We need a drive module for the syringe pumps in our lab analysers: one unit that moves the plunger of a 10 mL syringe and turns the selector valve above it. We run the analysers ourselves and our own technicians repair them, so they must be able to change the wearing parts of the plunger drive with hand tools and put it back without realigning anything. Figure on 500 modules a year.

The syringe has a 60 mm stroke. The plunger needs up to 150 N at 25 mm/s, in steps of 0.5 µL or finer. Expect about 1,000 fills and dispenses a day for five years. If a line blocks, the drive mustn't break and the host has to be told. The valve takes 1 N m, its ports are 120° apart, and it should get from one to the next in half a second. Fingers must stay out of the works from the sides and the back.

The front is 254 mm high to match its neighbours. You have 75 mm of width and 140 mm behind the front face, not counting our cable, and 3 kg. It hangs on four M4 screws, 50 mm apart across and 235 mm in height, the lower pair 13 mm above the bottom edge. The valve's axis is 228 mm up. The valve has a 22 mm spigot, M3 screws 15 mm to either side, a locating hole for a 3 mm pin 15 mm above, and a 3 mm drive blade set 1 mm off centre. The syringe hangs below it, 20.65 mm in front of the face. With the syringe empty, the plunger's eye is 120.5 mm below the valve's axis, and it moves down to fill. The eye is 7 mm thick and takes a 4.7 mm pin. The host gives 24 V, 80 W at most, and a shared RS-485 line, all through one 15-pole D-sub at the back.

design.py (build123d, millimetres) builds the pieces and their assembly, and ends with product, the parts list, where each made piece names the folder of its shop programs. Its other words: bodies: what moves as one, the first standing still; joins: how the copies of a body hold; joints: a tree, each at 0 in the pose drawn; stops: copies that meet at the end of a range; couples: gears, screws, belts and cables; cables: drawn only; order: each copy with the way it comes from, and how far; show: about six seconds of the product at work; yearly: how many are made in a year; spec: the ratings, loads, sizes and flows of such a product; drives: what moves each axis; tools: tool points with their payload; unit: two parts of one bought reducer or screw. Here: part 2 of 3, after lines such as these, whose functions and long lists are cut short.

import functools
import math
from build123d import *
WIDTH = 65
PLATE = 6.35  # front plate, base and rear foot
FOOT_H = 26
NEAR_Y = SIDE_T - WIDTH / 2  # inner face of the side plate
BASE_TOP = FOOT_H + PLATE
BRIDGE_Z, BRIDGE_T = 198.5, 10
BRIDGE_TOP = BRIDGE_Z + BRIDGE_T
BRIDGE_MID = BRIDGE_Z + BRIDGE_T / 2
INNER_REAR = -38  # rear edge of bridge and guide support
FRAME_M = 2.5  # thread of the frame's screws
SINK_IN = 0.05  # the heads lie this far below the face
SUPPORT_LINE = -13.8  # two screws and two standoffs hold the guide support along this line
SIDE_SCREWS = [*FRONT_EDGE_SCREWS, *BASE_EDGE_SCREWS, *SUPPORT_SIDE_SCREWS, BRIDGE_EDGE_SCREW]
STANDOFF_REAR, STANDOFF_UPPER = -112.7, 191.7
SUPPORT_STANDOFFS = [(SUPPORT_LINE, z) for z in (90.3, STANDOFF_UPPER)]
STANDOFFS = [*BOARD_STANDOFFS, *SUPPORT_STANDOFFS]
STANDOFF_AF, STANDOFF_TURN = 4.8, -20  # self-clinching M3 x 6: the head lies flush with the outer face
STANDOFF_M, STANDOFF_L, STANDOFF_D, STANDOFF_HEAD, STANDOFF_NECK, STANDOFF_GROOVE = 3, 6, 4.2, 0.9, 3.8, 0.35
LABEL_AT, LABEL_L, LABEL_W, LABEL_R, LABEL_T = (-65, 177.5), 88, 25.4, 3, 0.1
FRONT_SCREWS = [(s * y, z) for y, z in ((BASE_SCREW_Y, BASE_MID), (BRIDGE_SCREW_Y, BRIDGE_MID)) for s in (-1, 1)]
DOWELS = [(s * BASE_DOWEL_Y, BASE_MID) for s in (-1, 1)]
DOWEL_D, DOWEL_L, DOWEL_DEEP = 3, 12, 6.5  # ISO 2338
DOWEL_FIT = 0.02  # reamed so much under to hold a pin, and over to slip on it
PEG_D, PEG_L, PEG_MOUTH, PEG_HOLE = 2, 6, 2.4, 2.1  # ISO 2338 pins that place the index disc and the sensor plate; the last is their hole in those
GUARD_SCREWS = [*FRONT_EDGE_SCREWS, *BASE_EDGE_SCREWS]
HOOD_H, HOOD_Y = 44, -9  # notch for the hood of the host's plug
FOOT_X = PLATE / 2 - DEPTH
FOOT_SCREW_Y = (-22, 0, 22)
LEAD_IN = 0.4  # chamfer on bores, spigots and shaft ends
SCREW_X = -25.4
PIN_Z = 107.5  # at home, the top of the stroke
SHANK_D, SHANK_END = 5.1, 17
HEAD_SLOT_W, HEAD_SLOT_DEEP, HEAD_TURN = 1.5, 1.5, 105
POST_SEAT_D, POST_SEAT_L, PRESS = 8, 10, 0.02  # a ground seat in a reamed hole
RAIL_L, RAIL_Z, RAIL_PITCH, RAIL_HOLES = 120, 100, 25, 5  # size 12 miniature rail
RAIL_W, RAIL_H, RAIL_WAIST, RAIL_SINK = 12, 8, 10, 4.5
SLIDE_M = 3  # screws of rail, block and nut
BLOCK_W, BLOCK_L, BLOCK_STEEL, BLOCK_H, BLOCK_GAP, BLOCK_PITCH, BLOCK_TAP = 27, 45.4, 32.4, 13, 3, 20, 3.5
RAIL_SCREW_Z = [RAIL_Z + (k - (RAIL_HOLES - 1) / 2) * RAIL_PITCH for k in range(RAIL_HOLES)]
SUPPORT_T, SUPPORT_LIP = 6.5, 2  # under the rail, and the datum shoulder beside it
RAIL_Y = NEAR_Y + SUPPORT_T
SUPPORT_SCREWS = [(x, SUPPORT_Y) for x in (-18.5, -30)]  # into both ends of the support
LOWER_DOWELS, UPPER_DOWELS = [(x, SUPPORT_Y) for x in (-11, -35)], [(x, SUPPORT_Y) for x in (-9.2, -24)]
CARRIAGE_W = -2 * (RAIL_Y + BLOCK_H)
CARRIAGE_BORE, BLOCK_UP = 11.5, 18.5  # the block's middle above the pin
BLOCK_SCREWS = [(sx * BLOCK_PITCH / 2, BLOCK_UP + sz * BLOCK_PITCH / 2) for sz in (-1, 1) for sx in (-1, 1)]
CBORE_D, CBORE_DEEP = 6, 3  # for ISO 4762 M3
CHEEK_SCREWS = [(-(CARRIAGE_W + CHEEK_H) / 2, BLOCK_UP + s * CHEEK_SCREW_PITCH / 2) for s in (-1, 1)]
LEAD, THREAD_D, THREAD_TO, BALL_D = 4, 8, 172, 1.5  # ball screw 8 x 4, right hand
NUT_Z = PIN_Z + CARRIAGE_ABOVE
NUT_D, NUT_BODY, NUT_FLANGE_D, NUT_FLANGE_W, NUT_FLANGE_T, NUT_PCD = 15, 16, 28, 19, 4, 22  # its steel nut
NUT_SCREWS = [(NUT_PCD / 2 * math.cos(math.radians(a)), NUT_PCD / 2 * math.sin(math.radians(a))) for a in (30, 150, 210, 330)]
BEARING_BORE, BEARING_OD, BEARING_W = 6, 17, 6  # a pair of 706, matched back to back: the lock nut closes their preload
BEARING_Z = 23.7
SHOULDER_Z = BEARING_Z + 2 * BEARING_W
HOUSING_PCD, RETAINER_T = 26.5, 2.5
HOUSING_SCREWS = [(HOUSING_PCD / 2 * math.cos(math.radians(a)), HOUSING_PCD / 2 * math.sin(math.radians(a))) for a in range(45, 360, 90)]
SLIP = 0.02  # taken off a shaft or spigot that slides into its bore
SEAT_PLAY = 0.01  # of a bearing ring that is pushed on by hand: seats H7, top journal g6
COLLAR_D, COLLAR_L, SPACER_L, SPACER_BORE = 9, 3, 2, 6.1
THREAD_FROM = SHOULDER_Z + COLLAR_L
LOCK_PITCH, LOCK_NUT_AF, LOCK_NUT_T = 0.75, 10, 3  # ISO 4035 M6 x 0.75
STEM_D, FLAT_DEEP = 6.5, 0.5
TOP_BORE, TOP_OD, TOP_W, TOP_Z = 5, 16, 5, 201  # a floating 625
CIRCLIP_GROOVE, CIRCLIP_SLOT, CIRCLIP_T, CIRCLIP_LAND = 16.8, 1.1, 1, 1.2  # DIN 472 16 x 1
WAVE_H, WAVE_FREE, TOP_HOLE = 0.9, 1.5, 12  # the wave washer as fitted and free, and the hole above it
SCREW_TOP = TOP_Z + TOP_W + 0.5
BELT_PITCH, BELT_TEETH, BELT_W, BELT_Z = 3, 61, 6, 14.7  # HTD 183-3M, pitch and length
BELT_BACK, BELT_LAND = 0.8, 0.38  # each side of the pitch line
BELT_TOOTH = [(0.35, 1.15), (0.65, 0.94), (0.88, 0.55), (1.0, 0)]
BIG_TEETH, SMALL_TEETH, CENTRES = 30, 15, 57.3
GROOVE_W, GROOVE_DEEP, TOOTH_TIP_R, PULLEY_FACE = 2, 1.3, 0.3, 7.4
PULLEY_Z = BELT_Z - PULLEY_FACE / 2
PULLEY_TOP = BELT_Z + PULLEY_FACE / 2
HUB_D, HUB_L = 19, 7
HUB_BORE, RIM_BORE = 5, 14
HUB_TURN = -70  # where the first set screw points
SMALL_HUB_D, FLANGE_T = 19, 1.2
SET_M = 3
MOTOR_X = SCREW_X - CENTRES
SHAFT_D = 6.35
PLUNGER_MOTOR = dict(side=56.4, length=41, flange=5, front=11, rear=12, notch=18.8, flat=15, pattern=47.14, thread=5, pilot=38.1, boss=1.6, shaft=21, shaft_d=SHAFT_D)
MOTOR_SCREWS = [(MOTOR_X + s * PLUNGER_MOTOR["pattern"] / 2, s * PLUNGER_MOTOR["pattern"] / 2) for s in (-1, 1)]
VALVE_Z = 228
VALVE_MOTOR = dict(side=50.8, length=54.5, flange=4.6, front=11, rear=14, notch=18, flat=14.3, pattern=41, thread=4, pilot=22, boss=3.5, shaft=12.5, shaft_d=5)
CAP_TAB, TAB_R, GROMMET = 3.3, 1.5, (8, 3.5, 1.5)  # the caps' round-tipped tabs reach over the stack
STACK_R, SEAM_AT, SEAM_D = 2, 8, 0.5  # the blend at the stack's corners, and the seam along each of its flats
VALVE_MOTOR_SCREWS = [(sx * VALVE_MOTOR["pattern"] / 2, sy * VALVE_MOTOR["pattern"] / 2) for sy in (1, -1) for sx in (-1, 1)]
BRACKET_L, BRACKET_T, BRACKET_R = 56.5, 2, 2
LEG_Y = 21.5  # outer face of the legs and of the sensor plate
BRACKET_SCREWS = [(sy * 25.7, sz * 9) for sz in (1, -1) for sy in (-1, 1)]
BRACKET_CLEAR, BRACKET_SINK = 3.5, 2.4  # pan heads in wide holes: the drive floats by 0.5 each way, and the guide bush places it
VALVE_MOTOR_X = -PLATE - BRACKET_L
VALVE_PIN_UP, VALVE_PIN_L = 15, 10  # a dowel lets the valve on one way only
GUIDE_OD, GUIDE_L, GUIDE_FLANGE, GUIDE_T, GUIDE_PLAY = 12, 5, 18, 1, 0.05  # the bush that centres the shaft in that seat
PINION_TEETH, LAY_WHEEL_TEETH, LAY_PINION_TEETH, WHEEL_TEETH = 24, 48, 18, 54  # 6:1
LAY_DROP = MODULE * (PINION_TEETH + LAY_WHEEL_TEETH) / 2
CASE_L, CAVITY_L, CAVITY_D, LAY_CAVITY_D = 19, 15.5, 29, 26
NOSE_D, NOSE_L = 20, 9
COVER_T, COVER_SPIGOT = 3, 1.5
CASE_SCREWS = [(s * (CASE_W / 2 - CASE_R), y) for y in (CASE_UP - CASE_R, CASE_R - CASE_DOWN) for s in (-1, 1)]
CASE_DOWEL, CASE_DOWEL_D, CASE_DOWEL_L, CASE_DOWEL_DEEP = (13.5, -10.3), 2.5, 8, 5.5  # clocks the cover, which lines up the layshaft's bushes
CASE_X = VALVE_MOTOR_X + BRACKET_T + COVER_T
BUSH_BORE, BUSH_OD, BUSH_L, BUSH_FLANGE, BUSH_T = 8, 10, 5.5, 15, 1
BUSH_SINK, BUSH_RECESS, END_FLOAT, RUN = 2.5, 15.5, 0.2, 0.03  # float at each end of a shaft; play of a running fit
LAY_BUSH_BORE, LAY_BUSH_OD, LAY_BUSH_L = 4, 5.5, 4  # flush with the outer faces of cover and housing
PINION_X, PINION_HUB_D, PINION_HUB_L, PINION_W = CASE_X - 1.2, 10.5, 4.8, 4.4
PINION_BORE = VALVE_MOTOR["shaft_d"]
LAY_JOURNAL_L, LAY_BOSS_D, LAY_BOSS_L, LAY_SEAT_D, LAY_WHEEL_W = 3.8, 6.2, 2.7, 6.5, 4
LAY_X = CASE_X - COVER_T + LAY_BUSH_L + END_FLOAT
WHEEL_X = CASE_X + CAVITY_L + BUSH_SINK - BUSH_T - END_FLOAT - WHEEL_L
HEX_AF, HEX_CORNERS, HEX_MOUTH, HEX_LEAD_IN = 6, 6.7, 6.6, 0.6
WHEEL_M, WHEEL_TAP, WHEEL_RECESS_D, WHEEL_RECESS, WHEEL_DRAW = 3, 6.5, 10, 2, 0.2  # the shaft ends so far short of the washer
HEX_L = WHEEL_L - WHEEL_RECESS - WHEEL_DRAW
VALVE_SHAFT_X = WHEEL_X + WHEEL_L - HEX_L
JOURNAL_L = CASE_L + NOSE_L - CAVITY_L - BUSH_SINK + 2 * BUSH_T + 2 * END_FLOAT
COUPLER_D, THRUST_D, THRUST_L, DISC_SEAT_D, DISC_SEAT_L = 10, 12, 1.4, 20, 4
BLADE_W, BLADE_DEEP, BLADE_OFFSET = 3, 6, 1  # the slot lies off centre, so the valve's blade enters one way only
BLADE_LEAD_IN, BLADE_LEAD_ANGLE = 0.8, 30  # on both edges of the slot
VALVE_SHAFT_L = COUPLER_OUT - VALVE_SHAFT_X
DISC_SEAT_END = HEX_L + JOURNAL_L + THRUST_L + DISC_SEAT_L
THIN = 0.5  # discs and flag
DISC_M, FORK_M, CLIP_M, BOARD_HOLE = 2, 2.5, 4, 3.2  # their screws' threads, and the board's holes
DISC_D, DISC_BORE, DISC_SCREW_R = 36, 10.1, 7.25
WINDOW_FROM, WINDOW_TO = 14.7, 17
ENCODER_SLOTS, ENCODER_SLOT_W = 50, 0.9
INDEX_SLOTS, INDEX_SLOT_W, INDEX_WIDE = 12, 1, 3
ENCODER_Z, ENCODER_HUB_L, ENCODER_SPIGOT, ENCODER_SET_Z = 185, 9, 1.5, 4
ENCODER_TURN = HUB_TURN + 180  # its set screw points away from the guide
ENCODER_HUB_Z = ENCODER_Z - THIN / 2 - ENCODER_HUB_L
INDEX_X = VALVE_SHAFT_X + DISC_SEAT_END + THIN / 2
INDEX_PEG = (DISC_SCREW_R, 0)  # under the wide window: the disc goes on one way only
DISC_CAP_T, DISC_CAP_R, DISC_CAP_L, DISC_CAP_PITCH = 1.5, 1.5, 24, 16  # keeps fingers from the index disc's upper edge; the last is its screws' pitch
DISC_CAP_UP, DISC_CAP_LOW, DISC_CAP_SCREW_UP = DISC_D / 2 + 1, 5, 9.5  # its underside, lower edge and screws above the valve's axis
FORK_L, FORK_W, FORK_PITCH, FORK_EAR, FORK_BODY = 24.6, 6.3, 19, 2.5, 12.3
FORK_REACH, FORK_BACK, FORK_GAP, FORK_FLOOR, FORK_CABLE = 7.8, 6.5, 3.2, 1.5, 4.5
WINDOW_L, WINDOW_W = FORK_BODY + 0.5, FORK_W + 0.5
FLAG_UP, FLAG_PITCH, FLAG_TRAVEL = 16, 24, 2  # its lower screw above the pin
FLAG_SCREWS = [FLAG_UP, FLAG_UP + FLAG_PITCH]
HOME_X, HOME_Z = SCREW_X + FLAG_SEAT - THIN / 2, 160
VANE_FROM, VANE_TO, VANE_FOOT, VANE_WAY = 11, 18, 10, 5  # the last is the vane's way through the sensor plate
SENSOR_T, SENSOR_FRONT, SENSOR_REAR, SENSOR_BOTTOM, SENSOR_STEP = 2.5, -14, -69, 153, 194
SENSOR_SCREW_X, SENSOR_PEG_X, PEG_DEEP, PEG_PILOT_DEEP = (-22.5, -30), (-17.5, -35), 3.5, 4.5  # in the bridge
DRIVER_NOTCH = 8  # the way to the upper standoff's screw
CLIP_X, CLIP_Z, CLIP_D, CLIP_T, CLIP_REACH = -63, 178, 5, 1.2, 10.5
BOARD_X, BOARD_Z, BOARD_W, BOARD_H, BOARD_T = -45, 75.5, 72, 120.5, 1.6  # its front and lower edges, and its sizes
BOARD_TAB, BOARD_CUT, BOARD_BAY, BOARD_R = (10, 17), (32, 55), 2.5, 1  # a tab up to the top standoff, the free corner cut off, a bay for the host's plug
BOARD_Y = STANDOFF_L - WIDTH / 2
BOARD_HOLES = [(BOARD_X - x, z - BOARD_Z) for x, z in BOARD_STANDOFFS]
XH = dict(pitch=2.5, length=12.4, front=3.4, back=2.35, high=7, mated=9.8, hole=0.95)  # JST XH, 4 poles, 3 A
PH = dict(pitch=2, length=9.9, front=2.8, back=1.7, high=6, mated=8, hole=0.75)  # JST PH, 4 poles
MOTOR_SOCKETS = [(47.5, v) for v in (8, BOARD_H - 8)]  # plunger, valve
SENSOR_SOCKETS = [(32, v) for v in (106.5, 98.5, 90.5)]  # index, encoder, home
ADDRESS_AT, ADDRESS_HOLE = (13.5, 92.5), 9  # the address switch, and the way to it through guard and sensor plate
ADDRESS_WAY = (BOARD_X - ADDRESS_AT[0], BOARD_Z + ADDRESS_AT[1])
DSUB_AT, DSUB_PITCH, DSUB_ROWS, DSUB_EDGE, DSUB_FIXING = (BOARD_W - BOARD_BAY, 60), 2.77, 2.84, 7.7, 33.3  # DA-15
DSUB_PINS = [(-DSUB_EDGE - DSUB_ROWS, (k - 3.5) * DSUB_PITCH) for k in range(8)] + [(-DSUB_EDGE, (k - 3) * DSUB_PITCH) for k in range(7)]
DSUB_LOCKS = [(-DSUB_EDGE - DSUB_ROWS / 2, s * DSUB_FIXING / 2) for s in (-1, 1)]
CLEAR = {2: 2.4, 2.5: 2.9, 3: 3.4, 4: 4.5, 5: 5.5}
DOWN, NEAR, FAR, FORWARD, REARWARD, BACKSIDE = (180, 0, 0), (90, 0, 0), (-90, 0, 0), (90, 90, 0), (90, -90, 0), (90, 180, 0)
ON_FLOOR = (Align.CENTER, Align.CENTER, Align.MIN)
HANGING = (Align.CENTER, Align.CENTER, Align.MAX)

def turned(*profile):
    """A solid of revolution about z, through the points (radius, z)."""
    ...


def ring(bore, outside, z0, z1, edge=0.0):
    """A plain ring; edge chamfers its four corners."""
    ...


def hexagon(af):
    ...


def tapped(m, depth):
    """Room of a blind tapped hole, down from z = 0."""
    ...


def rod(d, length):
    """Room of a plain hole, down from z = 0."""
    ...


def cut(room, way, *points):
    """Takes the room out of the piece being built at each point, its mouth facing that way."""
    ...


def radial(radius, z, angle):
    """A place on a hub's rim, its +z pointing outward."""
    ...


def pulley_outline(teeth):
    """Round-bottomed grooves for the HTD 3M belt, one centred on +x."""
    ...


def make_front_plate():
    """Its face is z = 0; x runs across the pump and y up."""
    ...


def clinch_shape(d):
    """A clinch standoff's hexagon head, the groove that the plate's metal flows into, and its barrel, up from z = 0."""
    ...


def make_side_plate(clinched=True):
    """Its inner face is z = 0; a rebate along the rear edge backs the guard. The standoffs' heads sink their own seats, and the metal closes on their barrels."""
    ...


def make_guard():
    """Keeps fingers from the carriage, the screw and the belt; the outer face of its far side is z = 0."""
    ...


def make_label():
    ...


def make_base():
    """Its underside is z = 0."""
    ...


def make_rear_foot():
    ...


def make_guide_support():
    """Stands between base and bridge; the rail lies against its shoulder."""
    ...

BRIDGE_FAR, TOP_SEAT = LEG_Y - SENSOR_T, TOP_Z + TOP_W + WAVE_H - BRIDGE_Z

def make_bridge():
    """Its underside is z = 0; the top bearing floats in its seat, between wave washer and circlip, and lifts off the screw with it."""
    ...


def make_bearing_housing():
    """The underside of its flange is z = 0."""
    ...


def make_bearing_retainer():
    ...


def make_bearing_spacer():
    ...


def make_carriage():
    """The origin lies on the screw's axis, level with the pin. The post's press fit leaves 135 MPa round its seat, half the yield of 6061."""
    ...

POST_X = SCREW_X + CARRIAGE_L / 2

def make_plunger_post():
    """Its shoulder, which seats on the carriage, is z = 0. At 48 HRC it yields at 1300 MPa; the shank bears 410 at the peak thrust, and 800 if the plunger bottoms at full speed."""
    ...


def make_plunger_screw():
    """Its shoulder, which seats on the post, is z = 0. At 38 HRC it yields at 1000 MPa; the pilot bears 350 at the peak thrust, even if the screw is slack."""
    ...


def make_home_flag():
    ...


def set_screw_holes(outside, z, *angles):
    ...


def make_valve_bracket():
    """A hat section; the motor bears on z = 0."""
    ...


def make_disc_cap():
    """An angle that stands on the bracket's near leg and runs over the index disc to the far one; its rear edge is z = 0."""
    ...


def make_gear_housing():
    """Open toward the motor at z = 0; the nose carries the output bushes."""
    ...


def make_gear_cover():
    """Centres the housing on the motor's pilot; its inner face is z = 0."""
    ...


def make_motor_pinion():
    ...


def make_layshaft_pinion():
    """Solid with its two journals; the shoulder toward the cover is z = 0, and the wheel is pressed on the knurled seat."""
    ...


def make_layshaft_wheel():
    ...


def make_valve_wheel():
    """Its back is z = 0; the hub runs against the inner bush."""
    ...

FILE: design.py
def valve_shaft_profile():
    """(radius, z), from the wheel's seat to the coupler."""
    seat, journal, nose, c = HEX_CORNERS / 2, (BUSH_BORE - RUN) / 2, (COUPLER_D - GUIDE_PLAY) / 2, LEAD_IN
    thrust = HEX_L + JOURNAL_L
    return [(seat - HEX_LEAD_IN, 0), (seat, HEX_LEAD_IN), (seat, HEX_L), (journal, HEX_L), (journal, thrust), (THRUST_D / 2, thrust), (THRUST_D / 2, thrust + THRUST_L),
            (DISC_SEAT_D / 2, thrust + THRUST_L), (DISC_SEAT_D / 2, DISC_SEAT_END), (nose, DISC_SEAT_END), (nose, VALVE_SHAFT_L - c), (nose - c, VALVE_SHAFT_L)]


BLADE_MOUTH = BLADE_W / 2 + BLADE_LEAD_IN
BLADE_VEE = BLADE_MOUTH / math.tan(math.radians(BLADE_LEAD_ANGLE))  # the two lead-ins would meet at this depth


def make_valve_shaft():
    """The hexagon's flats bear 100 MPa at the motor's holding torque, under half the yield of 303."""
    with BuildPart() as shaft:
        add(turned((0, 0), *valve_shaft_profile(), (0, VALVE_SHAFT_L)))
        with BuildSketch():
            Circle(BUSH_BORE / 2)
            add(hexagon(HEX_AF + PRESS), mode=Mode.SUBTRACT)
        extrude(amount=HEX_L, mode=Mode.SUBTRACT)
        cut(tapped(WHEEL_M, WHEEL_TAP), DOWN, (0, 0, 0))
        with BuildSketch(Plane.XZ):
            with Locations((BLADE_OFFSET, VALVE_SHAFT_L)):
                Rectangle(BLADE_W, BLADE_DEEP, align=(Align.CENTER, Align.MAX))
                Polygon((BLADE_MOUTH, 0), (-BLADE_MOUTH, 0), (0, -BLADE_VEE), align=None)
        extrude(amount=COUPLER_D, both=True, mode=Mode.SUBTRACT)
        cut(rod(DISC_M, DISC_SEAT_L), (0, 0, 0), *[(0, s * DISC_SCREW_R, DISC_SEAT_END) for s in (-1, 1)])
        with Locations((*INDEX_PEG, DISC_SEAT_END)):
            CounterSinkHole((PEG_D - DOWEL_FIT) / 2, PEG_MOUTH / 2, depth=DISC_SEAT_L, counter_sink_angle=90)
    return shaft.part


# ---- Sensors and board

def window_outline(width):
    with BuildSketch() as outline:
        with Locations(((WINDOW_FROM + WINDOW_TO) / 2, 0)):
            Rectangle(WINDOW_TO - WINDOW_FROM, width)
    return outline.sketch


def disc_outline(widths, peg=None):
    """A disc with evenly spaced windows; the first lies on +x."""
    with BuildSketch() as outline:
        Circle(DISC_D / 2)
        Circle(DISC_BORE / 2, mode=Mode.SUBTRACT)
        with Locations((0, -DISC_SCREW_R), (0, DISC_SCREW_R)):
            Circle(CLEAR[DISC_M] / 2, mode=Mode.SUBTRACT)
        if peg:
            with Locations(peg):
                Circle(PEG_HOLE / 2, mode=Mode.SUBTRACT)
        for k, width in enumerate(widths):
            add(window_outline(width), rotation=360 * k / len(widths), mode=Mode.SUBTRACT)
    return outline.sketch


def make_encoder_disc():
    with BuildPart() as disc:
        extrude(disc_outline([ENCODER_SLOT_W] * ENCODER_SLOTS), amount=THIN)
    return disc.part


def make_index_disc():
    with BuildPart() as disc:
        extrude(disc_outline([INDEX_WIDE] + [INDEX_SLOT_W] * (INDEX_SLOTS - 1), INDEX_PEG), amount=THIN)
    return disc.part


DISC_TAP = 4.5


def make_encoder_hub():
    a, top, c = STEM_D / 2, ENCODER_HUB_L + ENCODER_SPIGOT, 0.3
    with BuildPart() as hub:
        add(turned((a + c, 0), (DISC_SEAT_D / 2, 0), (DISC_SEAT_D / 2, ENCODER_HUB_L), (COUPLER_D / 2, ENCODER_HUB_L), (COUPLER_D / 2, top - c), (COUPLER_D / 2 - c, top), (a, top), (a, c)), rotation=(0, 0, 180))
        set_screw_holes(DISC_SEAT_D, ENCODER_SET_Z, 0)
        cut(tapped(DISC_M, DISC_TAP), (0, 0, 0), *[(0, s * DISC_SCREW_R, ENCODER_HUB_L) for s in (-1, 1)])
    return hub.part


FORK_SCREWS = [(SCREW_X, ENCODER_Z + s * FORK_PITCH / 2) for s in (-1, 1)] + [(HOME_X + s * FORK_PITCH / 2, HOME_Z) for s in (-1, 1)]
CLIP_SCREW = (CLIP_X, CLIP_Z + CLIP_REACH)


def sensor_plate_outline():
    with BuildSketch() as outline:
        Polygon((SENSOR_FRONT, SENSOR_BOTTOM), (SENSOR_FRONT, BRIDGE_TOP), (INNER_REAR, BRIDGE_TOP), (INNER_REAR, SENSOR_STEP), (SENSOR_REAR, SENSOR_STEP), (SENSOR_REAR, SENSOR_BOTTOM), align=None)
        fillet(outline.vertices(), BRACKET_R)
        with Locations((SCREW_X, ENCODER_Z)):
            Rectangle(WINDOW_W, WINDOW_L, mode=Mode.SUBTRACT)
        with Locations((HOME_X, HOME_Z)):
            Rectangle(WINDOW_L, WINDOW_W, mode=Mode.SUBTRACT)
            Rectangle(VANE_WAY, HOME_Z - SENSOR_BOTTOM, align=(Align.CENTER, Align.MAX), mode=Mode.SUBTRACT)
        with Locations(*[(x, BRIDGE_MID) for x in SENSOR_SCREW_X]):
            Circle(CLEAR[FRAME_M] / 2, mode=Mode.SUBTRACT)
        with Locations(CLIP_SCREW):
            Circle(CLEAR[CLIP_M] / 2, mode=Mode.SUBTRACT)
        with Locations(ADDRESS_WAY):
            Circle(ADDRESS_HOLE / 2, mode=Mode.SUBTRACT)
        with Locations((SUPPORT_LINE, STANDOFF_UPPER)):
            Circle(DRIVER_NOTCH / 2, mode=Mode.SUBTRACT)
    return outline.sketch


def make_sensor_plate():
    with BuildPart() as plate:
        extrude(sensor_plate_outline(), amount=SENSOR_T, dir=(0, 0, 1))
        with Locations(*FORK_SCREWS):
            Hole(FORK_M / 2)
        with Locations(*[(x, BRIDGE_MID) for x in SENSOR_PEG_X]):
            Hole(PEG_HOLE / 2)
    return plate.part


def poles(series):
    return [(k - 1.5) * series["pitch"] for k in range(4)]


def board_corners():
    (tab_w, tab_h), (bay, middle) = BOARD_TAB, DSUB_AT
    low, high = middle - HOOD_H / 2, middle + HOOD_H / 2
    return [(BOARD_CUT[0], 0), (BOARD_W, 0), (BOARD_W, low), (bay, low), (bay, high), (BOARD_W, high), (BOARD_W, BOARD_H),
            (tab_w, BOARD_H), (tab_w, BOARD_H + tab_h), (0, BOARD_H + tab_h), (0, BOARD_CUT[1])]


def board_outline():
    with BuildSketch() as outline:
        Polygon(*board_corners(), align=None)
        fillet(outline.vertices(), BOARD_R)
    return outline.sketch


def make_drive_board():
    with BuildPart() as board:
        with BuildSketch():
            add(board_outline())
            with Locations(*BOARD_HOLES):
                Circle(BOARD_HOLE / 2, mode=Mode.SUBTRACT)
            for series, sockets in ((XH, MOTOR_SOCKETS), (PH, SENSOR_SOCKETS)):
                with Locations(*[(u + x, v) for u, v in sockets for x in poles(series)]):
                    Circle(series["hole"] / 2, mode=Mode.SUBTRACT)
            with Locations(DSUB_AT):
                with Locations(*DSUB_PINS):
                    Circle(0.5, mode=Mode.SUBTRACT)
                with Locations(*DSUB_LOCKS):
                    Circle(BOARD_HOLE / 2, mode=Mode.SUBTRACT)
        extrude(amount=BOARD_T)
    return board.part


# ---- Bought units

def cap_section(motor):
    """An end cap behind the flange: a square with room for a screw in each corner."""
    with BuildSketch() as section:
        Rectangle(motor["side"], motor["side"])
        with GridLocations(2 * motor["notch"] + motor["side"], 2 * motor["notch"] + motor["side"], 2, 2):
            RectangleRounded(motor["side"], motor["side"], motor["pattern"] / 2 - motor["notch"], mode=Mode.SUBTRACT)
    return section.sketch


def stack_section(motor):
    with BuildSketch() as section:
        Rectangle(motor["side"], motor["side"])
        chamfer(section.vertices(), motor["side"] / 2 - motor["flat"])
    return section.sketch


def make_motor_stator(motor):
    with BuildPart() as stator:
        with BuildSketch(Plane.XY.offset(-motor["front"])) as section:
            add(stack_section(motor))
            fillet(section.vertices(), STACK_R)
            with PolarLocations(motor["side"] / 2, 4):
                with Locations((0, -SEAM_AT)):
                    Circle(SEAM_D / 2, mode=Mode.SUBTRACT)
        extrude(amount=motor["front"] + motor["rear"] - motor["length"])
    return stator.part


def make_motor_caps(motor):
    """The flange's face is z = 0. Tabs on both caps grip the corners of the stack."""
    pilot, tips = (motor["pilot"] - SLIP) / 2, (-motor["front"] - CAP_TAB, motor["rear"] + CAP_TAB - motor["length"])
    with BuildPart() as caps:
        with BuildSketch():
            RectangleRounded(motor["side"], motor["side"], 2)
            with GridLocations(motor["pattern"], motor["pattern"], 2, 2):
                Circle(motor["thread"] / 2, mode=Mode.SUBTRACT)
        extrude(amount=-motor["flange"])
        with BuildSketch(Plane.XY.offset(-motor["flange"])):
            add(cap_section(motor))
        extrude(amount=motor["flange"] - motor["front"] - CAP_TAB)
        with BuildSketch(Plane.XY.offset(-motor["length"])):
            add(cap_section(motor))
        extrude(amount=motor["rear"] + CAP_TAB)
        chamfer(caps.faces().sort_by(Axis.Z)[0].edges(), 0.5)
        with BuildSketch(Plane.XY.offset(-motor["front"])):
            add(stack_section(motor))
        extrude(amount=motor["front"] + motor["rear"] - motor["length"], mode=Mode.SUBTRACT)
        slanted = caps.edges().filter_by(Axis.X, reverse=True).filter_by(Axis.Y, reverse=True)
        fillet([e for e in slanted if any(abs(e.center().Z - z) < 0.01 for z in tips)], TAB_R)
        add(turned((0, 0), (pilot, 0), (pilot, motor["boss"] - 0.3), (pilot - 0.3, motor["boss"]), (0, motor["boss"])))
        with Locations((0, 0, motor["boss"])):
            Hole(motor["shaft_d"] / 2 + 0.1, motor["boss"] + motor["front"] - 1)
        cut(rod(16, 0.6), DOWN, (0, 0, -motor["length"]))  # the rear bearing's plug
    return caps.part


def make_motor_grommet(motor):
    wide, thick, proud = GROMMET
    with BuildPart() as grommet:
        with Locations((0, -(motor["side"] + proud) / 2, motor["rear"] / 2 - motor["length"])):
            Box(wide, proud, thick)
    return grommet.part


def make_motor_shaft(motor):
    """A D shaft, its flat toward +x."""
    d = motor["shaft_d"]
    r, low = (d - SLIP) / 2, 1.2 - motor["front"]
    with BuildPart() as shaft:
        add(turned((0, low), (r, low), (r, motor["shaft"] - LEAD_IN), (r - LEAD_IN, motor["shaft"]), (0, motor["shaft"])))
        with Locations((d / 2 - FLAT_DEEP, 0, motor["boss"] + 0.5)):
            Box(d, d, motor["shaft"], align=(Align.MIN, Align.CENTER, Align.MIN), mode=Mode.SUBTRACT)
    return shaft.part


SCREW_FOOT = PULLEY_Z - HUB_L + 0.5
SCREW_FLATS = [(HUB_BORE, PULLEY_Z - HUB_L / 2, 0), (STEM_D, ENCODER_HUB_Z + ENCODER_SET_Z, ENCODER_TURN - HUB_TURN)]  # under the set screws: diameter, height, angle
FLAT_L = 6


def ball_track():
    """One turn of the round groove; the balls' centres run just outside the crest."""
    r = THREAD_D / 2 + 0.1
    with BuildPart() as track:
        with BuildLine() as path:
            Helix(LEAD, LEAD, r)
        with BuildSketch(Plane.XZ):
            with Locations((r, 0)):
                Circle(BALL_D / 2)
        sweep(path=path.line, is_frenet=True)
    return track.part


def make_lead_screw():
    """The ball screw's shaft. Heights are those above the soles; the pulley's flat faces +x."""
    seat, journal, crest, stem, top, c = (HUB_BORE - SLIP) / 2, BEARING_BORE / 2, THREAD_D / 2, (STEM_D - SLIP) / 2, (TOP_BORE - SEAT_PLAY) / 2, 0.3
    with BuildPart() as screw:
        add(turned((0, SCREW_FOOT), (seat - c, SCREW_FOOT), (seat, SCREW_FOOT + c), (seat, PULLEY_TOP), (journal - c, PULLEY_TOP), (journal, PULLEY_TOP + c), (journal, SHOULDER_Z),
                   (COLLAR_D / 2, SHOULDER_Z), (COLLAR_D / 2, THREAD_FROM), (crest, THREAD_FROM), (crest, THREAD_TO - (crest - stem)), (stem, THREAD_TO),
                   (stem, TOP_Z - c), (stem - c / 2, TOP_Z), (top, TOP_Z), (top, SCREW_TOP - c), (top - c, SCREW_TOP), (0, SCREW_TOP)), rotation=(0, 0, 90))
        with Locations(*[(0, 0, THREAD_FROM + k * LEAD) for k in range(1, math.ceil((THREAD_TO - THREAD_FROM) / LEAD))]):
            add(ball_track(), mode=Mode.SUBTRACT)
        with Locations(*[radial(d / 2 - FLAT_DEEP, z, angle) for d, z, angle in SCREW_FLATS]):
            Box(FLAT_L, THREAD_D, 2 * FLAT_DEEP, align=ON_FLOOR, mode=Mode.SUBTRACT)
    return screw.part


def make_drive_nut():
    """The ball nut, with a wiper's seat at each end; the underside of its flange is z = 0."""
    bore, wiper, r, c = THREAD_D / 2 + 0.2, THREAD_D / 2 + 1.5, NUT_D / 2, 2 * LEAD_IN
    with BuildPart() as nut:
        add(turned((bore, 1 - NUT_BODY), (wiper, 1 - NUT_BODY), (wiper, -NUT_BODY), (r - c, -NUT_BODY), (r, c - NUT_BODY), (r, 0), (NUT_FLANGE_D / 2, 0), (NUT_FLANGE_D / 2, NUT_FLANGE_T),
                   (wiper, NUT_FLANGE_T), (wiper, NUT_FLANGE_T - 1), (bore, NUT_FLANGE_T - 1)))
        Box(2 * NUT_FLANGE_D, NUT_FLANGE_W, 4 * NUT_BODY, mode=Mode.INTERSECT)
        with Locations(*NUT_SCREWS):
            Hole(CLEAR[SLIDE_M] / 2)
    return nut.part


def make_pulley_hub():
    """The large pulley's insert; the shoulder under the rim is z = 0."""
    a, seat, c = HUB_BORE / 2, RIM_BORE / 2, LEAD_IN
    with BuildPart() as hub:
        add(turned((a, -HUB_L), (HUB_D / 2 - 2 * c, -HUB_L), (HUB_D / 2, 2 * c - HUB_L), (HUB_D / 2, 0), (seat, 0), (seat, PULLEY_FACE), (a + 0.3, PULLEY_FACE), (a, PULLEY_FACE - 0.3)), rotation=(0, 0, 225))
        set_screw_holes(HUB_D, -HUB_L / 2, 0, 90)
    return hub.part


def make_pulley_rim():
    with BuildPart() as rim:
        extrude(pulley_outline(BIG_TEETH), amount=PULLEY_FACE, dir=(0, 0, 1))
        Hole(RIM_BORE / 2)
    return rim.part


def make_motor_pulley():
    """The teeth begin at z = 0, between the flange below and the hub above."""
    with BuildPart() as pulley:
        extrude(pulley_outline(SMALL_TEETH), amount=PULLEY_FACE, dir=(0, 0, 1))
        with Locations((0, 0, PULLEY_FACE)):
            Cylinder(SMALL_HUB_D / 2, HUB_L, align=ON_FLOOR, rotation=(0, 0, 225))
        Cylinder(SMALL_HUB_D / 2, FLANGE_T, align=HANGING)
        with Locations((0, 0, PULLEY_FACE + HUB_L)):
            CounterSinkHole(SHAFT_D / 2, SHAFT_D / 2 + LEAD_IN, counter_sink_angle=90)
        set_screw_holes(SMALL_HUB_D, PULLEY_FACE + HUB_L / 2, 0, 90)
    return pulley.part


BIG_R, SMALL_R = (n * BELT_PITCH / (2 * math.pi) for n in (BIG_TEETH, SMALL_TEETH))
BELT_LEAN = math.asin((BIG_R - SMALL_R) / CENTRES)
BELT_RUN = CENTRES * math.cos(BELT_LEAN)


def along_belt(s, h):
    """The point that lies s along the pitch line, from the middle of the wrap on the large pulley, and h outside it."""
    wrap, loop = BIG_R * (math.pi / 2 + BELT_LEAN), BELT_TEETH * BELT_PITCH
    if s > loop / 2 or s < 0:
        x, y = along_belt(loop - s if s > 0 else -s, h)
        return x, -y
    if s < wrap:
        return (BIG_R + h) * math.cos(s / BIG_R), (BIG_R + h) * math.sin(s / BIG_R)
    if s < wrap + BELT_RUN:
        return -(BIG_R + h) * math.sin(BELT_LEAN) - (s - wrap) * math.cos(BELT_LEAN), (BIG_R + h) * math.cos(BELT_LEAN) - (s - wrap) * math.sin(BELT_LEAN)
    a = math.pi / 2 + BELT_LEAN + (s - wrap - BELT_RUN) / SMALL_R
    return (SMALL_R + h) * math.cos(a) - CENTRES, (SMALL_R + h) * math.sin(a)


def make_belt():
    wrap, loop = BIG_R * (math.pi / 2 + BELT_LEAN), BELT_TEETH * BELT_PITCH
    tooth = [(-u, deep) for u, deep in BELT_TOOTH[::-1]] + BELT_TOOTH
    back = [along_belt(s, BELT_BACK) for s in (-wrap, 0, wrap, wrap + BELT_RUN, loop / 2, -wrap - BELT_RUN)]
    with BuildPart() as belt:
        with BuildSketch():
            with BuildLine():
                ThreePointArc(*back[:3])
                Line(back[2], back[3])
                ThreePointArc(*back[3:])
                Line(back[5], back[0])
            make_face()
            Polygon(*[along_belt(k * BELT_PITCH + u, -BELT_LAND - deep) for k in range(BELT_TEETH) for u, deep in tooth], align=None, mode=Mode.SUBTRACT)
        extrude(amount=BELT_W / 2, both=True)
    return belt.part


def rail_section(play):
    w, n, h = RAIL_W / 2 + play, RAIL_WAIST / 2 + play, RAIL_H
    half = [(w - 0.3, -play), (w, 0.3), (w, h * 0.45), (n, h * 0.58), (n, h * 0.68), (w, h * 0.8), (w, h * 0.95 + play), (w - h * 0.05, h + play)]
    with BuildSketch() as section:
        Polygon(*half, *[(-x, y) for x, y in half[::-1]], align=None)
    return section.sketch


def make_guide_rail():
    """Runs along z; its underside is y = 0."""
    with BuildPart() as rail:
        extrude(rail_section(0), amount=RAIL_L / 2, both=True)
        with Locations(*[Location((0, RAIL_H, z - RAIL_Z), FAR) for z in RAIL_SCREW_Z]):
            CounterBoreHole(1.75, CBORE_D / 2, RAIL_SINK)
    return rail.part


BLOCK_HOLES = [(x, z - BLOCK_UP) for x, z in BLOCK_SCREWS]


def make_guide_block():
    on_rail = (Align.CENTER, Align.MIN, Align.CENTER)
    with BuildPart() as block:
        with Locations((0, BLOCK_GAP, 0)):
            Box(BLOCK_W, BLOCK_H - BLOCK_GAP, BLOCK_STEEL, align=on_rail)
            Box(BLOCK_W - 0.8, BLOCK_H - BLOCK_GAP - 0.5, BLOCK_L, align=on_rail)  # end caps and wipers
        extrude(rail_section(0.15), amount=BLOCK_L, both=True, mode=Mode.SUBTRACT)
        cut(rod(SLIDE_M, BLOCK_TAP), FAR, *[(x, BLOCK_H, z) for x, z in BLOCK_HOLES])
    return block.part


def make_inner_ring(bore, outside, width):
    with BuildPart() as inner:
        add(ring(bore, bore + 0.32 * (outside - bore), 0, width, 0.3))
    return inner.part


def make_outer_ring(bore, outside, width):
    """With its two shields, which lie below the faces."""
    a, b, r, c = (bore + 0.32 * (outside - bore)) / 2 + 0.1, outside / 2 - 0.16 * (outside - bore), outside / 2, 0.3
    with BuildPart() as outer:
        add(turned((a, c), (b, c), (b, 0), (r - c, 0), (r, c), (r, width - c), (r - c, width), (b, width), (b, width - c), (a, width - c)))
    return outer.part


def make_wave_washer():
    """As fitted: the bridge presses it down from its free height onto the top bearing's outer ring."""
    sheet = 0.2
    wave = (WAVE_H - sheet) / 2
    rims = [Edge.make_spline([(r * math.cos(a), r * math.sin(a), wave + wave * math.cos(3 * a)) for a in (math.radians(10 * k) for k in range(36))], periodic=True) for r in (6.4, 7.8)]
    with BuildPart() as washer:
        extrude(Face.make_surface_from_curves(*rims), amount=sheet, dir=(0, 0, 1))
    return washer.part


def make_circlip():
    """DIN 472, sprung into its groove; the gap lies at -y."""
    outer, lug, back, hole, gap = CIRCLIP_GROOVE / 2, 3.8, 2, 1.7, 4.2
    reach, across = outer - lug + hole, gap / 2 + hole
    turn = math.asin(across / reach)
    with BuildPart() as clip:
        with BuildSketch() as flat:
            Circle(outer + back)
            with Locations((0, -0.2 * back)):
                Circle(outer - 0.8 * back, mode=Mode.SUBTRACT)
            with Locations(Rot(0, 0, math.degrees(turn)) * Pos(-gap / 4, -outer)):
                Rectangle(2 * hole + gap / 2, 2 * lug)
            mirror(about=Plane.YZ)
            Circle(outer, mode=Mode.INTERSECT)
            Rectangle(gap, 2 * outer, align=(Align.CENTER, Align.MAX), mode=Mode.SUBTRACT)
            fillet(flat.vertices(), 0.2 * back)
            with Locations(*[(s * across, -reach * math.cos(turn)) for s in (-1, 1)]):
                Circle(hole / 2, mode=Mode.SUBTRACT)
        extrude(amount=CIRCLIP_T)
    return clip.part


def make_guide_bush():
    """The underside of its flange is z = 0."""
    a, r, rim, c, end = COUPLER_D / 2, GUIDE_OD / 2, GUIDE_FLANGE / 2, 0.3, GUIDE_T - GUIDE_L
    with BuildPart() as bush:
        add(turned((a + c, end), (r - c, end), (r, end + c), (r, 0), (rim, 0), (rim, GUIDE_T - c), (rim - c, GUIDE_T), (a + c, GUIDE_T), (a, GUIDE_T - c), (a, end + c)))
    return bush.part


def make_valve_bush():
    """Wrapped from strip, with its flange bent out; the flange's underside is z = 0."""
    a, r, end = BUSH_BORE / 2, BUSH_OD / 2, BUSH_T - BUSH_L
    with BuildPart() as bush:
        add(turned((a, end), (r - 0.2, end), (r, end + 0.6), (r, 0), (BUSH_FLANGE / 2, 0), (BUSH_FLANGE / 2, BUSH_T), (a, BUSH_T)))
        fillet(bush.edges().filter_by(GeomType.CIRCLE).group_by(Axis.Z)[-1].sort_by(SortBy.RADIUS)[0], 0.9 * BUSH_T)
    return bush.part


def make_layshaft_bush():
    with BuildPart() as bush:
        add(ring(LAY_BUSH_BORE, LAY_BUSH_OD, 0, LAY_BUSH_L, 0.15))
    return bush.part


def make_fork():
    """Slotted optical switch. Its ears bear on z = 0, the prongs point to +z and the cable leaves toward -y."""
    with BuildPart() as fork:
        with BuildSketch():
            SlotOverall(FORK_L, FORK_W)
            with Locations((-FORK_PITCH / 2, 0), (FORK_PITCH / 2, 0)):
                Circle(1.6, mode=Mode.SUBTRACT)
        extrude(amount=-FORK_EAR)
        with Locations((0, 0, -FORK_BACK)):
            Box(FORK_BODY, FORK_W, FORK_BACK + FORK_REACH, align=ON_FLOOR)
        chamfer(fork.faces().sort_by(Axis.Z)[-1].edges().filter_by(Axis.Y), 1)
        with Locations((0, 0, FORK_FLOOR)):
            Box(FORK_GAP, FORK_W, FORK_REACH, align=ON_FLOOR, mode=Mode.SUBTRACT)
    return fork.part


CLIP_STACK = 2 * CLIP_T + 0.2

def make_cable_clip():
    """Nylon P-clip: the cable runs along y, the screw stands at +x."""
    r, bend, end = (CLIP_D + CLIP_T) / 2, 1 + CLIP_T / 2, CLIP_REACH + 5
    axis, upper = r + CLIP_T / 2, CLIP_STACK - CLIP_T / 2
    fall = math.asin((axis - upper - bend) / (r + bend))
    knee, deg = (r + bend) * math.cos(fall), math.degrees(fall)
    with BuildPart() as clip:
        with BuildLine(Plane.XZ) as path:
            Line((end, CLIP_T / 2), (0, CLIP_T / 2))
            CenterArc((0, axis), r, -90, -270 - deg)
            CenterArc((knee, upper + bend), bend, 180 - deg, 90 + deg)
            Line((knee, upper), (end, upper))
        with BuildSketch(Plane(origin=(end, 0, CLIP_T / 2), x_dir=(0, 1, 0), z_dir=(-1, 0, 0))):
            Rectangle(10, CLIP_T)
        sweep(path=path.line)
        with Locations((CLIP_REACH, 0)):
            Cylinder(2.2, 10, mode=Mode.SUBTRACT)
        fillet(clip.edges().filter_by(Axis.Z).group_by(Axis.X)[-1], 4)
    return clip.part


SOCKET_WALL, SOCKET_FLOOR = 0.6, 1.5


def plug_section(series, play):
    """The plug's outline, with the key that fits one way only."""
    deep = series["front"] + series["back"] - 2 * SOCKET_WALL
    with BuildSketch() as section:
        with Locations((0, (series["back"] - series["front"]) / 2)):
            Rectangle(series["length"] - 2 * SOCKET_WALL - 2 * play, deep - 2 * play)
        with Locations((0, series["back"] - SOCKET_WALL)):
            Rectangle(2 * series["pitch"] - 2 * play, 2 * SOCKET_WALL)
    return section.sketch


def make_socket(series):
    with BuildPart() as socket:
        with Locations((0, (series["back"] - series["front"]) / 2)):
            Box(series["length"], series["front"] + series["back"], series["high"], align=ON_FLOOR)
        with BuildSketch(Plane.XY.offset(SOCKET_FLOOR)):
            add(plug_section(series, 0))
        extrude(amount=series["high"], mode=Mode.SUBTRACT)
        with Locations(*[(x, 0) for x in poles(series)]):
            Cylinder(series["hole"] / 2 - 0.05, 3.2, align=HANGING)
    return socket.part


def make_plug(series):
    with BuildPart() as plug:
        with BuildSketch(Plane.XY.offset(SOCKET_FLOOR)):
            add(plug_section(series, -0.01))
        extrude(amount=series["mated"] - SOCKET_FLOOR)
    return plug.part


def make_host_connector():
    """Right-angle DA-15 plug. The origin lies on the board's edge, and the shell points to +x."""
    high, wide = 12.5, 39.2
    with BuildPart() as connector:
        Box(12.3, 25, 10.5, align=(Align.MAX, Align.CENTER, Align.MIN))
        Box(12.3, wide, 2.5, align=(Align.MAX, Align.CENTER, Align.MIN))
        Box(3, wide, high, align=(Align.MAX, Align.CENTER, Align.MIN))
        with BuildSketch(Plane.YZ) as shell:
            with Locations((0, high / 2)):
                Trapezoid(26.6, 9, 80, rotation=180)
            fillet(shell.vertices(), 2.5)
            offset(amount=-0.4, mode=Mode.SUBTRACT)
        extrude(amount=6)
        with BuildSketch(Plane.YZ):
            with Locations(*[(y, high / 2 - x - DSUB_EDGE - DSUB_ROWS / 2) for x, y in DSUB_PINS]):
                Circle(0.5)
            with Locations(*[(y, high / 2) for x, y in DSUB_LOCKS]):  # jack posts
                RegularPolygon(2.4, 6, major_radius=False)
                Circle(1.2, mode=Mode.SUBTRACT)
        extrude(amount=5)
        with Locations(*DSUB_PINS):
            Cylinder(0.4, 3.2, align=HANGING)
        with Locations(*DSUB_LOCKS):
            Cylinder(1.5, 3.2, align=HANGING)
    return connector.part


# ---- Standard fasteners

def hexagon_socket(af, top, deep):
    with BuildSketch(Plane.XY.offset(top)) as socket:
        RegularPolygon(af / 2, 6, major_radius=False)
    extrude(socket.sketch, amount=-deep, mode=Mode.SUBTRACT)


def shank(m, length):
    return [(0, -length), (0.38 * m, -length), (m / 2, 0.12 * m - length)]


def make_countersunk_screw(length):
    """ISO 10642 M2.5."""
    head = 1.12 * FRAME_M
    with BuildPart() as screw:
        add(turned(*shank(FRAME_M, length), (FRAME_M / 2, FRAME_M / 2 - head), (head, 0), (0, 0)))
        hexagon_socket(1.5, 0, 1.1)
    return screw.part


def make_cap_screw(m, length):
    """ISO 4762."""
    head, key = {2.5: (4.5, 2), 3: (5.5, 2.5), 4: (7, 3), 5: (8.5, 4)}[m]
    with BuildPart() as screw:
        add(turned(*shank(m, length), (m / 2, 0), (head / 2, 0), (head / 2, 0.9 * m), (0.45 * head, m), (0, m)))
        hexagon_socket(key, m, 0.55 * m)
    return screw.part


def make_pan_screw(m, length):
    """ISO 7045."""
    head, high = {2: (4, 1.6), 2.5: (5, 2.1), 3: (5.6, 2.4), 4: (8, 3.1)}[m]
    with BuildPart() as screw:
        add(turned(*shank(m, length), (m / 2, 0), (head / 2, 0), (head / 2, 0.45 * high), (0.42 * head, 0.8 * high), (0.29 * head, high), (0, high)))
        with Locations((0, 0, high)):
            for turn in (0, 90):
                Box(0.5 * head, 0.12 * head, 0.55 * high, rotation=(0, 0, turn), align=HANGING, mode=Mode.SUBTRACT)
    return screw.part


def make_button_screw(length):
    """ISO 7380 M3."""
    head, high = 5.7, 1.65
    with BuildPart() as screw:
        add(turned(*shank(WHEEL_M, length), (WHEEL_M / 2, 0), (head / 2, 0), (head / 2, 0.15 * high), (0.455 * head, 0.4 * high), (0.22 * head, high), (0, high)))
        hexagon_socket(2, high, 1.05)
    return screw.part


def make_set_screw(length):
    """ISO 4026 M3."""
    with BuildPart() as screw:
        add(turned(*shank(SET_M, length), (SET_M / 2, 0), (0, 0)))
        hexagon_socket(1.5, 0, min(0.39 * length, 2))
    return screw.part


def make_dowel(d, length):
    """ISO 2338."""
    c = d / 10
    with BuildPart() as pin:
        add(turned((0, 0), (d / 2 - c, 0), (d / 2, c), (d / 2, length - c), (d / 2 - c, length), (0, length)))
    return pin.part


def make_nut(m, af, high):
    """ISO 4032, or ISO 4035 if thin."""
    with BuildPart() as nut:
        add(turned((0, 0), (af / 2, 0), (0.58 * af, 0.05 * af), (0.58 * af, high - 0.05 * af), (af / 2, high), (0, high)))
        with BuildSketch():
            RegularPolygon(af / 2, 6, major_radius=False, rotation=30)
        extrude(amount=high, mode=Mode.INTERSECT)
        Hole(m / 2)
    return nut.part


def make_standoff():
    """Self-clinching, threaded right through; the face of its head is z = 0."""
    with BuildPart() as standoff:
        add(clinch_shape(STANDOFF_D))
        chamfer(standoff.edges().sort_by(Axis.Z)[-1], 0.2)
        Hole(STANDOFF_M / 2)
    return standoff.part


def make_washer(bore, outside, thick, split=False):
    with BuildPart() as washer:
        add(ring(bore, outside, 0, thick))
        if split:
            with Locations(Location((outside / 2, 0, thick / 2), (30, 0, 0))):
                Box(outside / 2, 0.3, 4 * thick, mode=Mode.SUBTRACT)
    return washer.part


M4_WASHER, M5_WASHER, M4_SMALL, M3_LARGE, M5_LOCK, M4_LOCK = 0.8, 1, 0.5, 0.8, 1.2, 0.9  # thicknesses: ISO 7089, ISO 7092, ISO 7093, DIN 127 B


def on_screw(z, turn=0):
    return Location((SCREW_X, 0, z), (0, 0, turn))


def on_motor(z, turn=0):
    return Location((MOTOR_X, 0, z), (0, 0, turn))


def on_valve(x, across=0, up=0, turn=0):
    return Location((x, across, VALVE_Z + up), FORWARD) * Rot(0, 0, turn)


def on_board(u, v):
    return Location((BOARD_X - u, BOARD_Y + BOARD_T, BOARD_Z + v), BACKSIDE)


SET_LONG, SET_CHEEK, SET_PINION = 6, 4, 3  # lengths of the set screws
SMALL_TURN = -48  # the motor pulley's grooves meet the belt's teeth at this angle

if __name__ == "__main__":
    side_screw, frame_screw, long_screw = (make_countersunk_screw(length) for length in (8, 12, 16))
    pan_screw, disc_screw, small_cap_screw, cap_screw = make_pan_screw(3, 6), make_pan_screw(2, 4), make_cap_screw(2.5, 5), make_cap_screw(3, 8)
    fork_screw, guard_screw, cheek_screw, small_washer = make_pan_screw(FORK_M, 5), make_pan_screw(FRAME_M, 6), make_set_screw(SET_CHEEK), make_washer(4.3, 8, M4_SMALL)
    set_screw, fork, standoff, dowel, peg = make_set_screw(SET_LONG), make_fork(), make_standoff(), make_dowel(DOWEL_D, DOWEL_L), make_dowel(PEG_D, PEG_L)
    bush, layshaft_bush, standoff_screw = make_valve_bush(), make_layshaft_bush(), make_cap_screw(STANDOFF_M, 6)
    inner_ring, outer_ring = make_inner_ring(BEARING_BORE, BEARING_OD, BEARING_W), make_outer_ring(BEARING_BORE, BEARING_OD, BEARING_W)
    block_screw, nut_screw, motor_screw, valve_motor_screw, plate_screw = make_cap_screw(3, 20), make_cap_screw(3, 10), make_cap_screw(5, 14), make_cap_screw(4, 10), make_cap_screw(2.5, 8)
    flat_washer, m5_lock, m4_lock = make_washer(5.3, 10, M5_WASHER), make_washer(5.1, 9.2, M5_LOCK, True), make_washer(4.1, 7.6, M4_LOCK, True)
    motor_socket, motor_plug, sensor_socket, sensor_plug = make_socket(XH), make_plug(XH), make_socket(PH), make_plug(PH)
    plunger_motor, valve_motor = Location((MOTOR_X, 0, BASE_TOP), (180, 0, -90)), on_valve(VALVE_MOTOR_X)
    hub, small_pulley, encoder_hub = on_screw(PULLEY_Z, HUB_TURN), on_motor(PULLEY_Z, SMALL_TURN), on_screw(ENCODER_HUB_Z, ENCODER_TURN)
    forks = [Location((INDEX_X, LEG_Y, VALVE_Z), NEAR), Location((SCREW_X, LEG_Y, ENCODER_Z), (90, 0, -90)), Location((HOME_X, LEG_Y, HOME_Z), (90, 0, 180))]

    assembly = Compound(children=[
        Location((0, 0, FOOT_H)) * make_base(),  # Base-1
        Location((0, 0, 0), FORWARD) * make_front_plate(),  # Front plate-1
        Location((0, NEAR_Y, 0), NEAR) * make_side_plate(),  # Side plate-1
        Location((FOOT_X, 0, 0)) * make_rear_foot(),  # Rear foot-1
        Location((0, 0, 0)) * make_guide_support(),  # Guide support-1
        Location((0, 0, BRIDGE_Z)) * make_bridge(),  # Bridge-1
        Location((LABEL_AT[0], -WIDTH / 2, LABEL_AT[1]), NEAR) * make_label(),  # Label-1
        *[Location((x, SINK_IN - WIDTH / 2, z), NEAR) * side_screw for x, z in SIDE_SCREWS],  # Side screw
        *[Location((x, -WIDTH / 2, z), FAR) * Rot(0, 0, STANDOFF_TURN) * standoff for x, z in STANDOFFS],  # Standoff
        *[Location((x, RAIL_Y + SUPPORT_LIP - CBORE_DEEP, z), FAR) * standoff_screw for x, z in SUPPORT_STANDOFFS],  # Standoff screw
        *[Location((-SINK_IN, y, z), FORWARD) * frame_screw for y, z in FRONT_SCREWS],  # Front screw
        *[Location((-DOWEL_L, y, z), FORWARD) * dowel for y, z in DOWELS],  # Dowel
        *[Location((x, y, z - DOWEL_L / 2)) * dowel for z, places in ((BASE_TOP, LOWER_DOWELS), (BRIDGE_Z, UPPER_DOWELS)) for x, y in places],  # Support dowel
        *[Location((FOOT_X, y, BASE_TOP - SINK_IN)) * frame_screw for y in FOOT_SCREW_Y],  # Foot screw
        *[Location((x, y, FOOT_H + SINK_IN), DOWN) * frame_screw for x, y in SUPPORT_SCREWS],  # Support screw
        *[Location((x, y, BRIDGE_TOP - SINK_IN)) * long_screw for x, y in SUPPORT_SCREWS],  # Bridge screw
        Location((0, WIDTH / 2, 0), NEAR) * make_guard(),  # Guard-1
        *[Location((x, WIDTH / 2, z), FAR) * guard_screw for x, z in GUARD_SCREWS],  # Guard screw

        on_screw(BASE_TOP) * make_bearing_housing(),  # Bearing housing-1
        *[on_screw(BEARING_Z + k * BEARING_W) * outer_ring for k in (0, 1)],  # Thrust bearing outer ring
        *[on_screw(BEARING_Z + k * BEARING_W) * inner_ring for k in (0, 1)],  # Thrust bearing inner ring
        on_screw(SHOULDER_Z) * make_bearing_retainer(),  # Bearing retainer-1
        *[Location((SCREW_X + x, y, SHOULDER_Z + RETAINER_T - SINK_IN)) * frame_screw for x, y in HOUSING_SCREWS],  # Retainer screw
        on_screw(0, HUB_TURN) * make_lead_screw(),  # Lead screw-1
        on_screw(BEARING_Z - SPACER_L) * make_bearing_spacer(),  # Bearing spacer-1
        on_screw(BEARING_Z - SPACER_L - LOCK_NUT_T) * make_nut(BEARING_BORE, LOCK_NUT_AF, LOCK_NUT_T),  # Lock nut-1
        on_screw(TOP_Z) * make_outer_ring(TOP_BORE, TOP_OD, TOP_W),  # Top bearing outer ring-1
        on_screw(TOP_Z) * make_inner_ring(TOP_BORE, TOP_OD, TOP_W),  # Top bearing inner ring-1
        on_screw(TOP_Z + TOP_W) * make_wave_washer(),  # Wave washer-1
        on_screw(BRIDGE_Z + CIRCLIP_LAND) * make_circlip(),  # Circlip-1
        encoder_hub * make_encoder_hub(),  # Encoder hub-1
        on_screw(ENCODER_Z - THIN / 2, ENCODER_TURN) * make_encoder_disc(),  # Encoder disc-1
        *[encoder_hub * Pos(0, s * DISC_SCREW_R, ENCODER_HUB_L + THIN) * disc_screw for s in (-1, 1)],  # Encoder disc screw
        encoder_hub * radial(STEM_D / 2 - FLAT_DEEP + SET_LONG, ENCODER_SET_Z, 0) * set_screw,  # Encoder set screw-1

        Location((SCREW_X, RAIL_Y, RAIL_Z)) * make_guide_rail(),  # Guide rail-1
        Location((SCREW_X, RAIL_Y, PIN_Z + BLOCK_UP)) * make_guide_block(),  # Guide block-1
        *[Location((SCREW_X, RAIL_Y + RAIL_H - RAIL_SINK, z), FAR) * cap_screw for z in RAIL_SCREW_Z],  # Rail screw
        on_screw(PIN_Z) * make_carriage(),  # Carriage-1
        *[Location((SCREW_X + x, CARRIAGE_W / 2 - CBORE_DEEP, PIN_Z + z), FAR) * block_screw for x, z in BLOCK_SCREWS],  # Block screw
        *[Location((SCREW_X - BLOCK_W / 2 - SET_CHEEK, y, PIN_Z + z), REARWARD) * cheek_screw for y, z in CHEEK_SCREWS],  # Cheek screw
        on_screw(NUT_Z) * make_drive_nut(),  # Drive nut-1
        *[Location((SCREW_X + x, y, NUT_Z + NUT_FLANGE_T)) * nut_screw for x, y in NUT_SCREWS],  # Nut screw
        Location((POST_X, 0, PIN_Z), FORWARD) * make_plunger_post(),  # Plunger post-1
        Location((SHANK_END, 0, PIN_Z), FORWARD) * Rot(0, 0, HEAD_TURN) * make_plunger_screw(),  # Plunger screw-1
        Location((HOME_X - THIN / 2, 0, PIN_Z + FLAG_UP), FORWARD) * make_home_flag(),  # Home flag-1
        *[Location((HOME_X - THIN / 2, 0, PIN_Z + z), REARWARD) * small_cap_screw for z in FLAG_SCREWS],  # Flag screw

        plunger_motor * make_motor_caps(PLUNGER_MOTOR),  # Plunger motor caps-1
        plunger_motor * make_motor_stator(PLUNGER_MOTOR),  # Plunger motor stator-1
        plunger_motor * make_motor_grommet(PLUNGER_MOTOR),  # Plunger motor grommet-1
        on_motor(BASE_TOP, SMALL_TURN) * Rot(*DOWN) * make_motor_shaft(PLUNGER_MOTOR),  # Plunger motor shaft-1
        *[Location((x, y, FOOT_H), DOWN) * flat_washer for x, y in MOTOR_SCREWS],  # Plunger motor washer
        *[Location((x, y, FOOT_H - M5_WASHER), DOWN) * m5_lock for x, y in MOTOR_SCREWS],  # Plunger motor lock washer
        *[Location((x, y, FOOT_H - M5_WASHER - M5_LOCK), DOWN) * motor_screw for x, y in MOTOR_SCREWS],  # Plunger motor screw
        small_pulley * make_motor_pulley(),  # Motor pulley-1
        *[small_pulley * radial(r + SET_LONG, PULLEY_FACE + HUB_L / 2, a) * set_screw for r, a in ((SHAFT_D / 2 - FLAT_DEEP, 0), ((SHAFT_D - SLIP) / 2, 90))],  # Motor pulley set screw
        hub * make_pulley_hub(),  # Pulley hub-1
        on_screw(PULLEY_TOP) * Rot(*DOWN) * make_pulley_rim(),  # Pulley rim-1
        *[hub * radial(r + SET_LONG, -HUB_L / 2, a) * set_screw for r, a in ((HUB_BORE / 2 - FLAT_DEEP, 0), ((HUB_BORE - SLIP) / 2, 90))],  # Hub set screw
        on_screw(BELT_Z) * make_belt(),  # Belt-1

        valve_motor * make_valve_bracket(),  # Valve bracket-1
        *[on_valve(-BRACKET_SINK, y, z) * guard_screw for y, z in BRACKET_SCREWS],  # Bracket screw
        on_valve(-PLATE) * Rot(*DOWN) * make_guide_bush(),  # Guide bush-1
        on_valve(-PLATE, up=VALVE_PIN_UP) * make_dowel(DOWEL_D, VALVE_PIN_L),  # Valve pin-1
        valve_motor * make_motor_caps(VALVE_MOTOR),  # Valve motor caps-1
        valve_motor * make_motor_stator(VALVE_MOTOR),  # Valve motor stator-1
        valve_motor * make_motor_grommet(VALVE_MOTOR),  # Valve motor grommet-1
        valve_motor * make_motor_shaft(VALVE_MOTOR),  # Valve motor shaft-1
        *[on_valve(VALVE_MOTOR_X + BRACKET_T, y, z) * small_washer for y, z in VALVE_MOTOR_SCREWS],  # Valve motor washer
        *[on_valve(VALVE_MOTOR_X + BRACKET_T + M4_SMALL, y, z) * m4_lock for y, z in VALVE_MOTOR_SCREWS],  # Valve motor lock washer
        *[on_valve(VALVE_MOTOR_X + BRACKET_T + M4_SMALL + M4_LOCK, y, z) * valve_motor_screw for y, z in VALVE_MOTOR_SCREWS],  # Valve motor screw
        on_valve(CASE_X) * make_gear_housing(),  # Gear housing-1
        on_valve(CASE_X) * make_gear_cover(),  # Gear cover-1
        *[on_valve(VALVE_MOTOR_X + SINK_IN, y, z) * Rot(*DOWN) * frame_screw for y, z in CASE_SCREWS],  # Gear case screw
        on_valve(CASE_X + CAVITY_L + BUSH_SINK) * Rot(*DOWN) * bush,  # Valve bush-1
        on_valve(CASE_X + CASE_L + NOSE_L) * bush,  # Valve bush-2
        *[on_valve(x, up=-LAY_DROP) * layshaft_bush for x in (CASE_X + CASE_L - LAY_BUSH_L, CASE_X - COVER_T)],  # Layshaft bush
        on_valve(CASE_X - COVER_T, *CASE_DOWEL) * make_dowel(CASE_DOWEL_D, CASE_DOWEL_L),  # Case dowel-1
        on_valve(PINION_X) * make_motor_pinion(),  # Motor pinion-1
        on_valve(PINION_X) * radial(PINION_BORE / 2 - FLAT_DEEP + SET_PINION, PINION_HUB_L / 2, 0) * make_set_screw(SET_PINION),  # Pinion set screw-1
        on_valve(LAY_X, up=-LAY_DROP, turn=180 / LAY_PINION_TEETH) * make_layshaft_pinion(),  # Layshaft pinion-1
        on_valve(LAY_X + LAY_BOSS_L, up=-LAY_DROP, turn=180 / LAY_WHEEL_TEETH) * make_layshaft_wheel(),  # Layshaft wheel-1
        on_valve(WHEEL_X) * make_valve_wheel(),  # Valve wheel-1
        on_valve(VALVE_SHAFT_X) * make_valve_shaft(),  # Valve shaft-1
        on_valve(WHEEL_X + WHEEL_RECESS - M3_LARGE) * make_washer(3.2, 9, M3_LARGE),  # Wheel washer-1
        on_valve(WHEEL_X + WHEEL_RECESS - M3_LARGE) * Rot(*DOWN) * make_button_screw(6),  # Wheel screw-1
        on_valve(INDEX_X - THIN / 2 - DISC_SEAT_L, *INDEX_PEG) * peg,  # Index peg-1
        on_valve(INDEX_X - THIN / 2) * make_index_disc(),  # Index disc-1
        *[on_valve(INDEX_X + THIN / 2, up=s * DISC_SCREW_R) * disc_screw for s in (-1, 1)],  # Index disc screw
        on_valve(INDEX_X - DISC_CAP_L / 2) * make_disc_cap(),  # Disc cap-1
        *[Location((INDEX_X + s * DISC_CAP_PITCH / 2, -LEG_Y - DISC_CAP_T, VALVE_Z + DISC_CAP_SCREW_UP), NEAR) * fork_screw for s in (-1, 1)],  # Disc cap screw

        Location((0, LEG_Y, 0), NEAR) * make_sensor_plate(),  # Sensor plate-1
        *[Location((x, BRIDGE_FAR - PEG_DEEP, BRIDGE_MID), FAR) * peg for x in SENSOR_PEG_X],  # Sensor plate peg
        *[Location((x, LEG_Y, BRIDGE_MID), FAR) * plate_screw for x in SENSOR_SCREW_X],  # Sensor plate screw
        *[place * fork for place in forks],  # Optical fork
        *[place * Location((s * FORK_PITCH / 2, 0, -FORK_EAR), DOWN) * fork_screw for place in forks for s in (-1, 1)],  # Fork screw
        Location((CLIP_X, LEG_Y, CLIP_Z), (-90, 0, -90)) * make_cable_clip(),  # Cable clip-1
        Location((CLIP_X, LEG_Y + CLIP_STACK, CLIP_SCREW[1]), FAR) * make_washer(4.3, 9, M4_WASHER),  # Clip washer-1
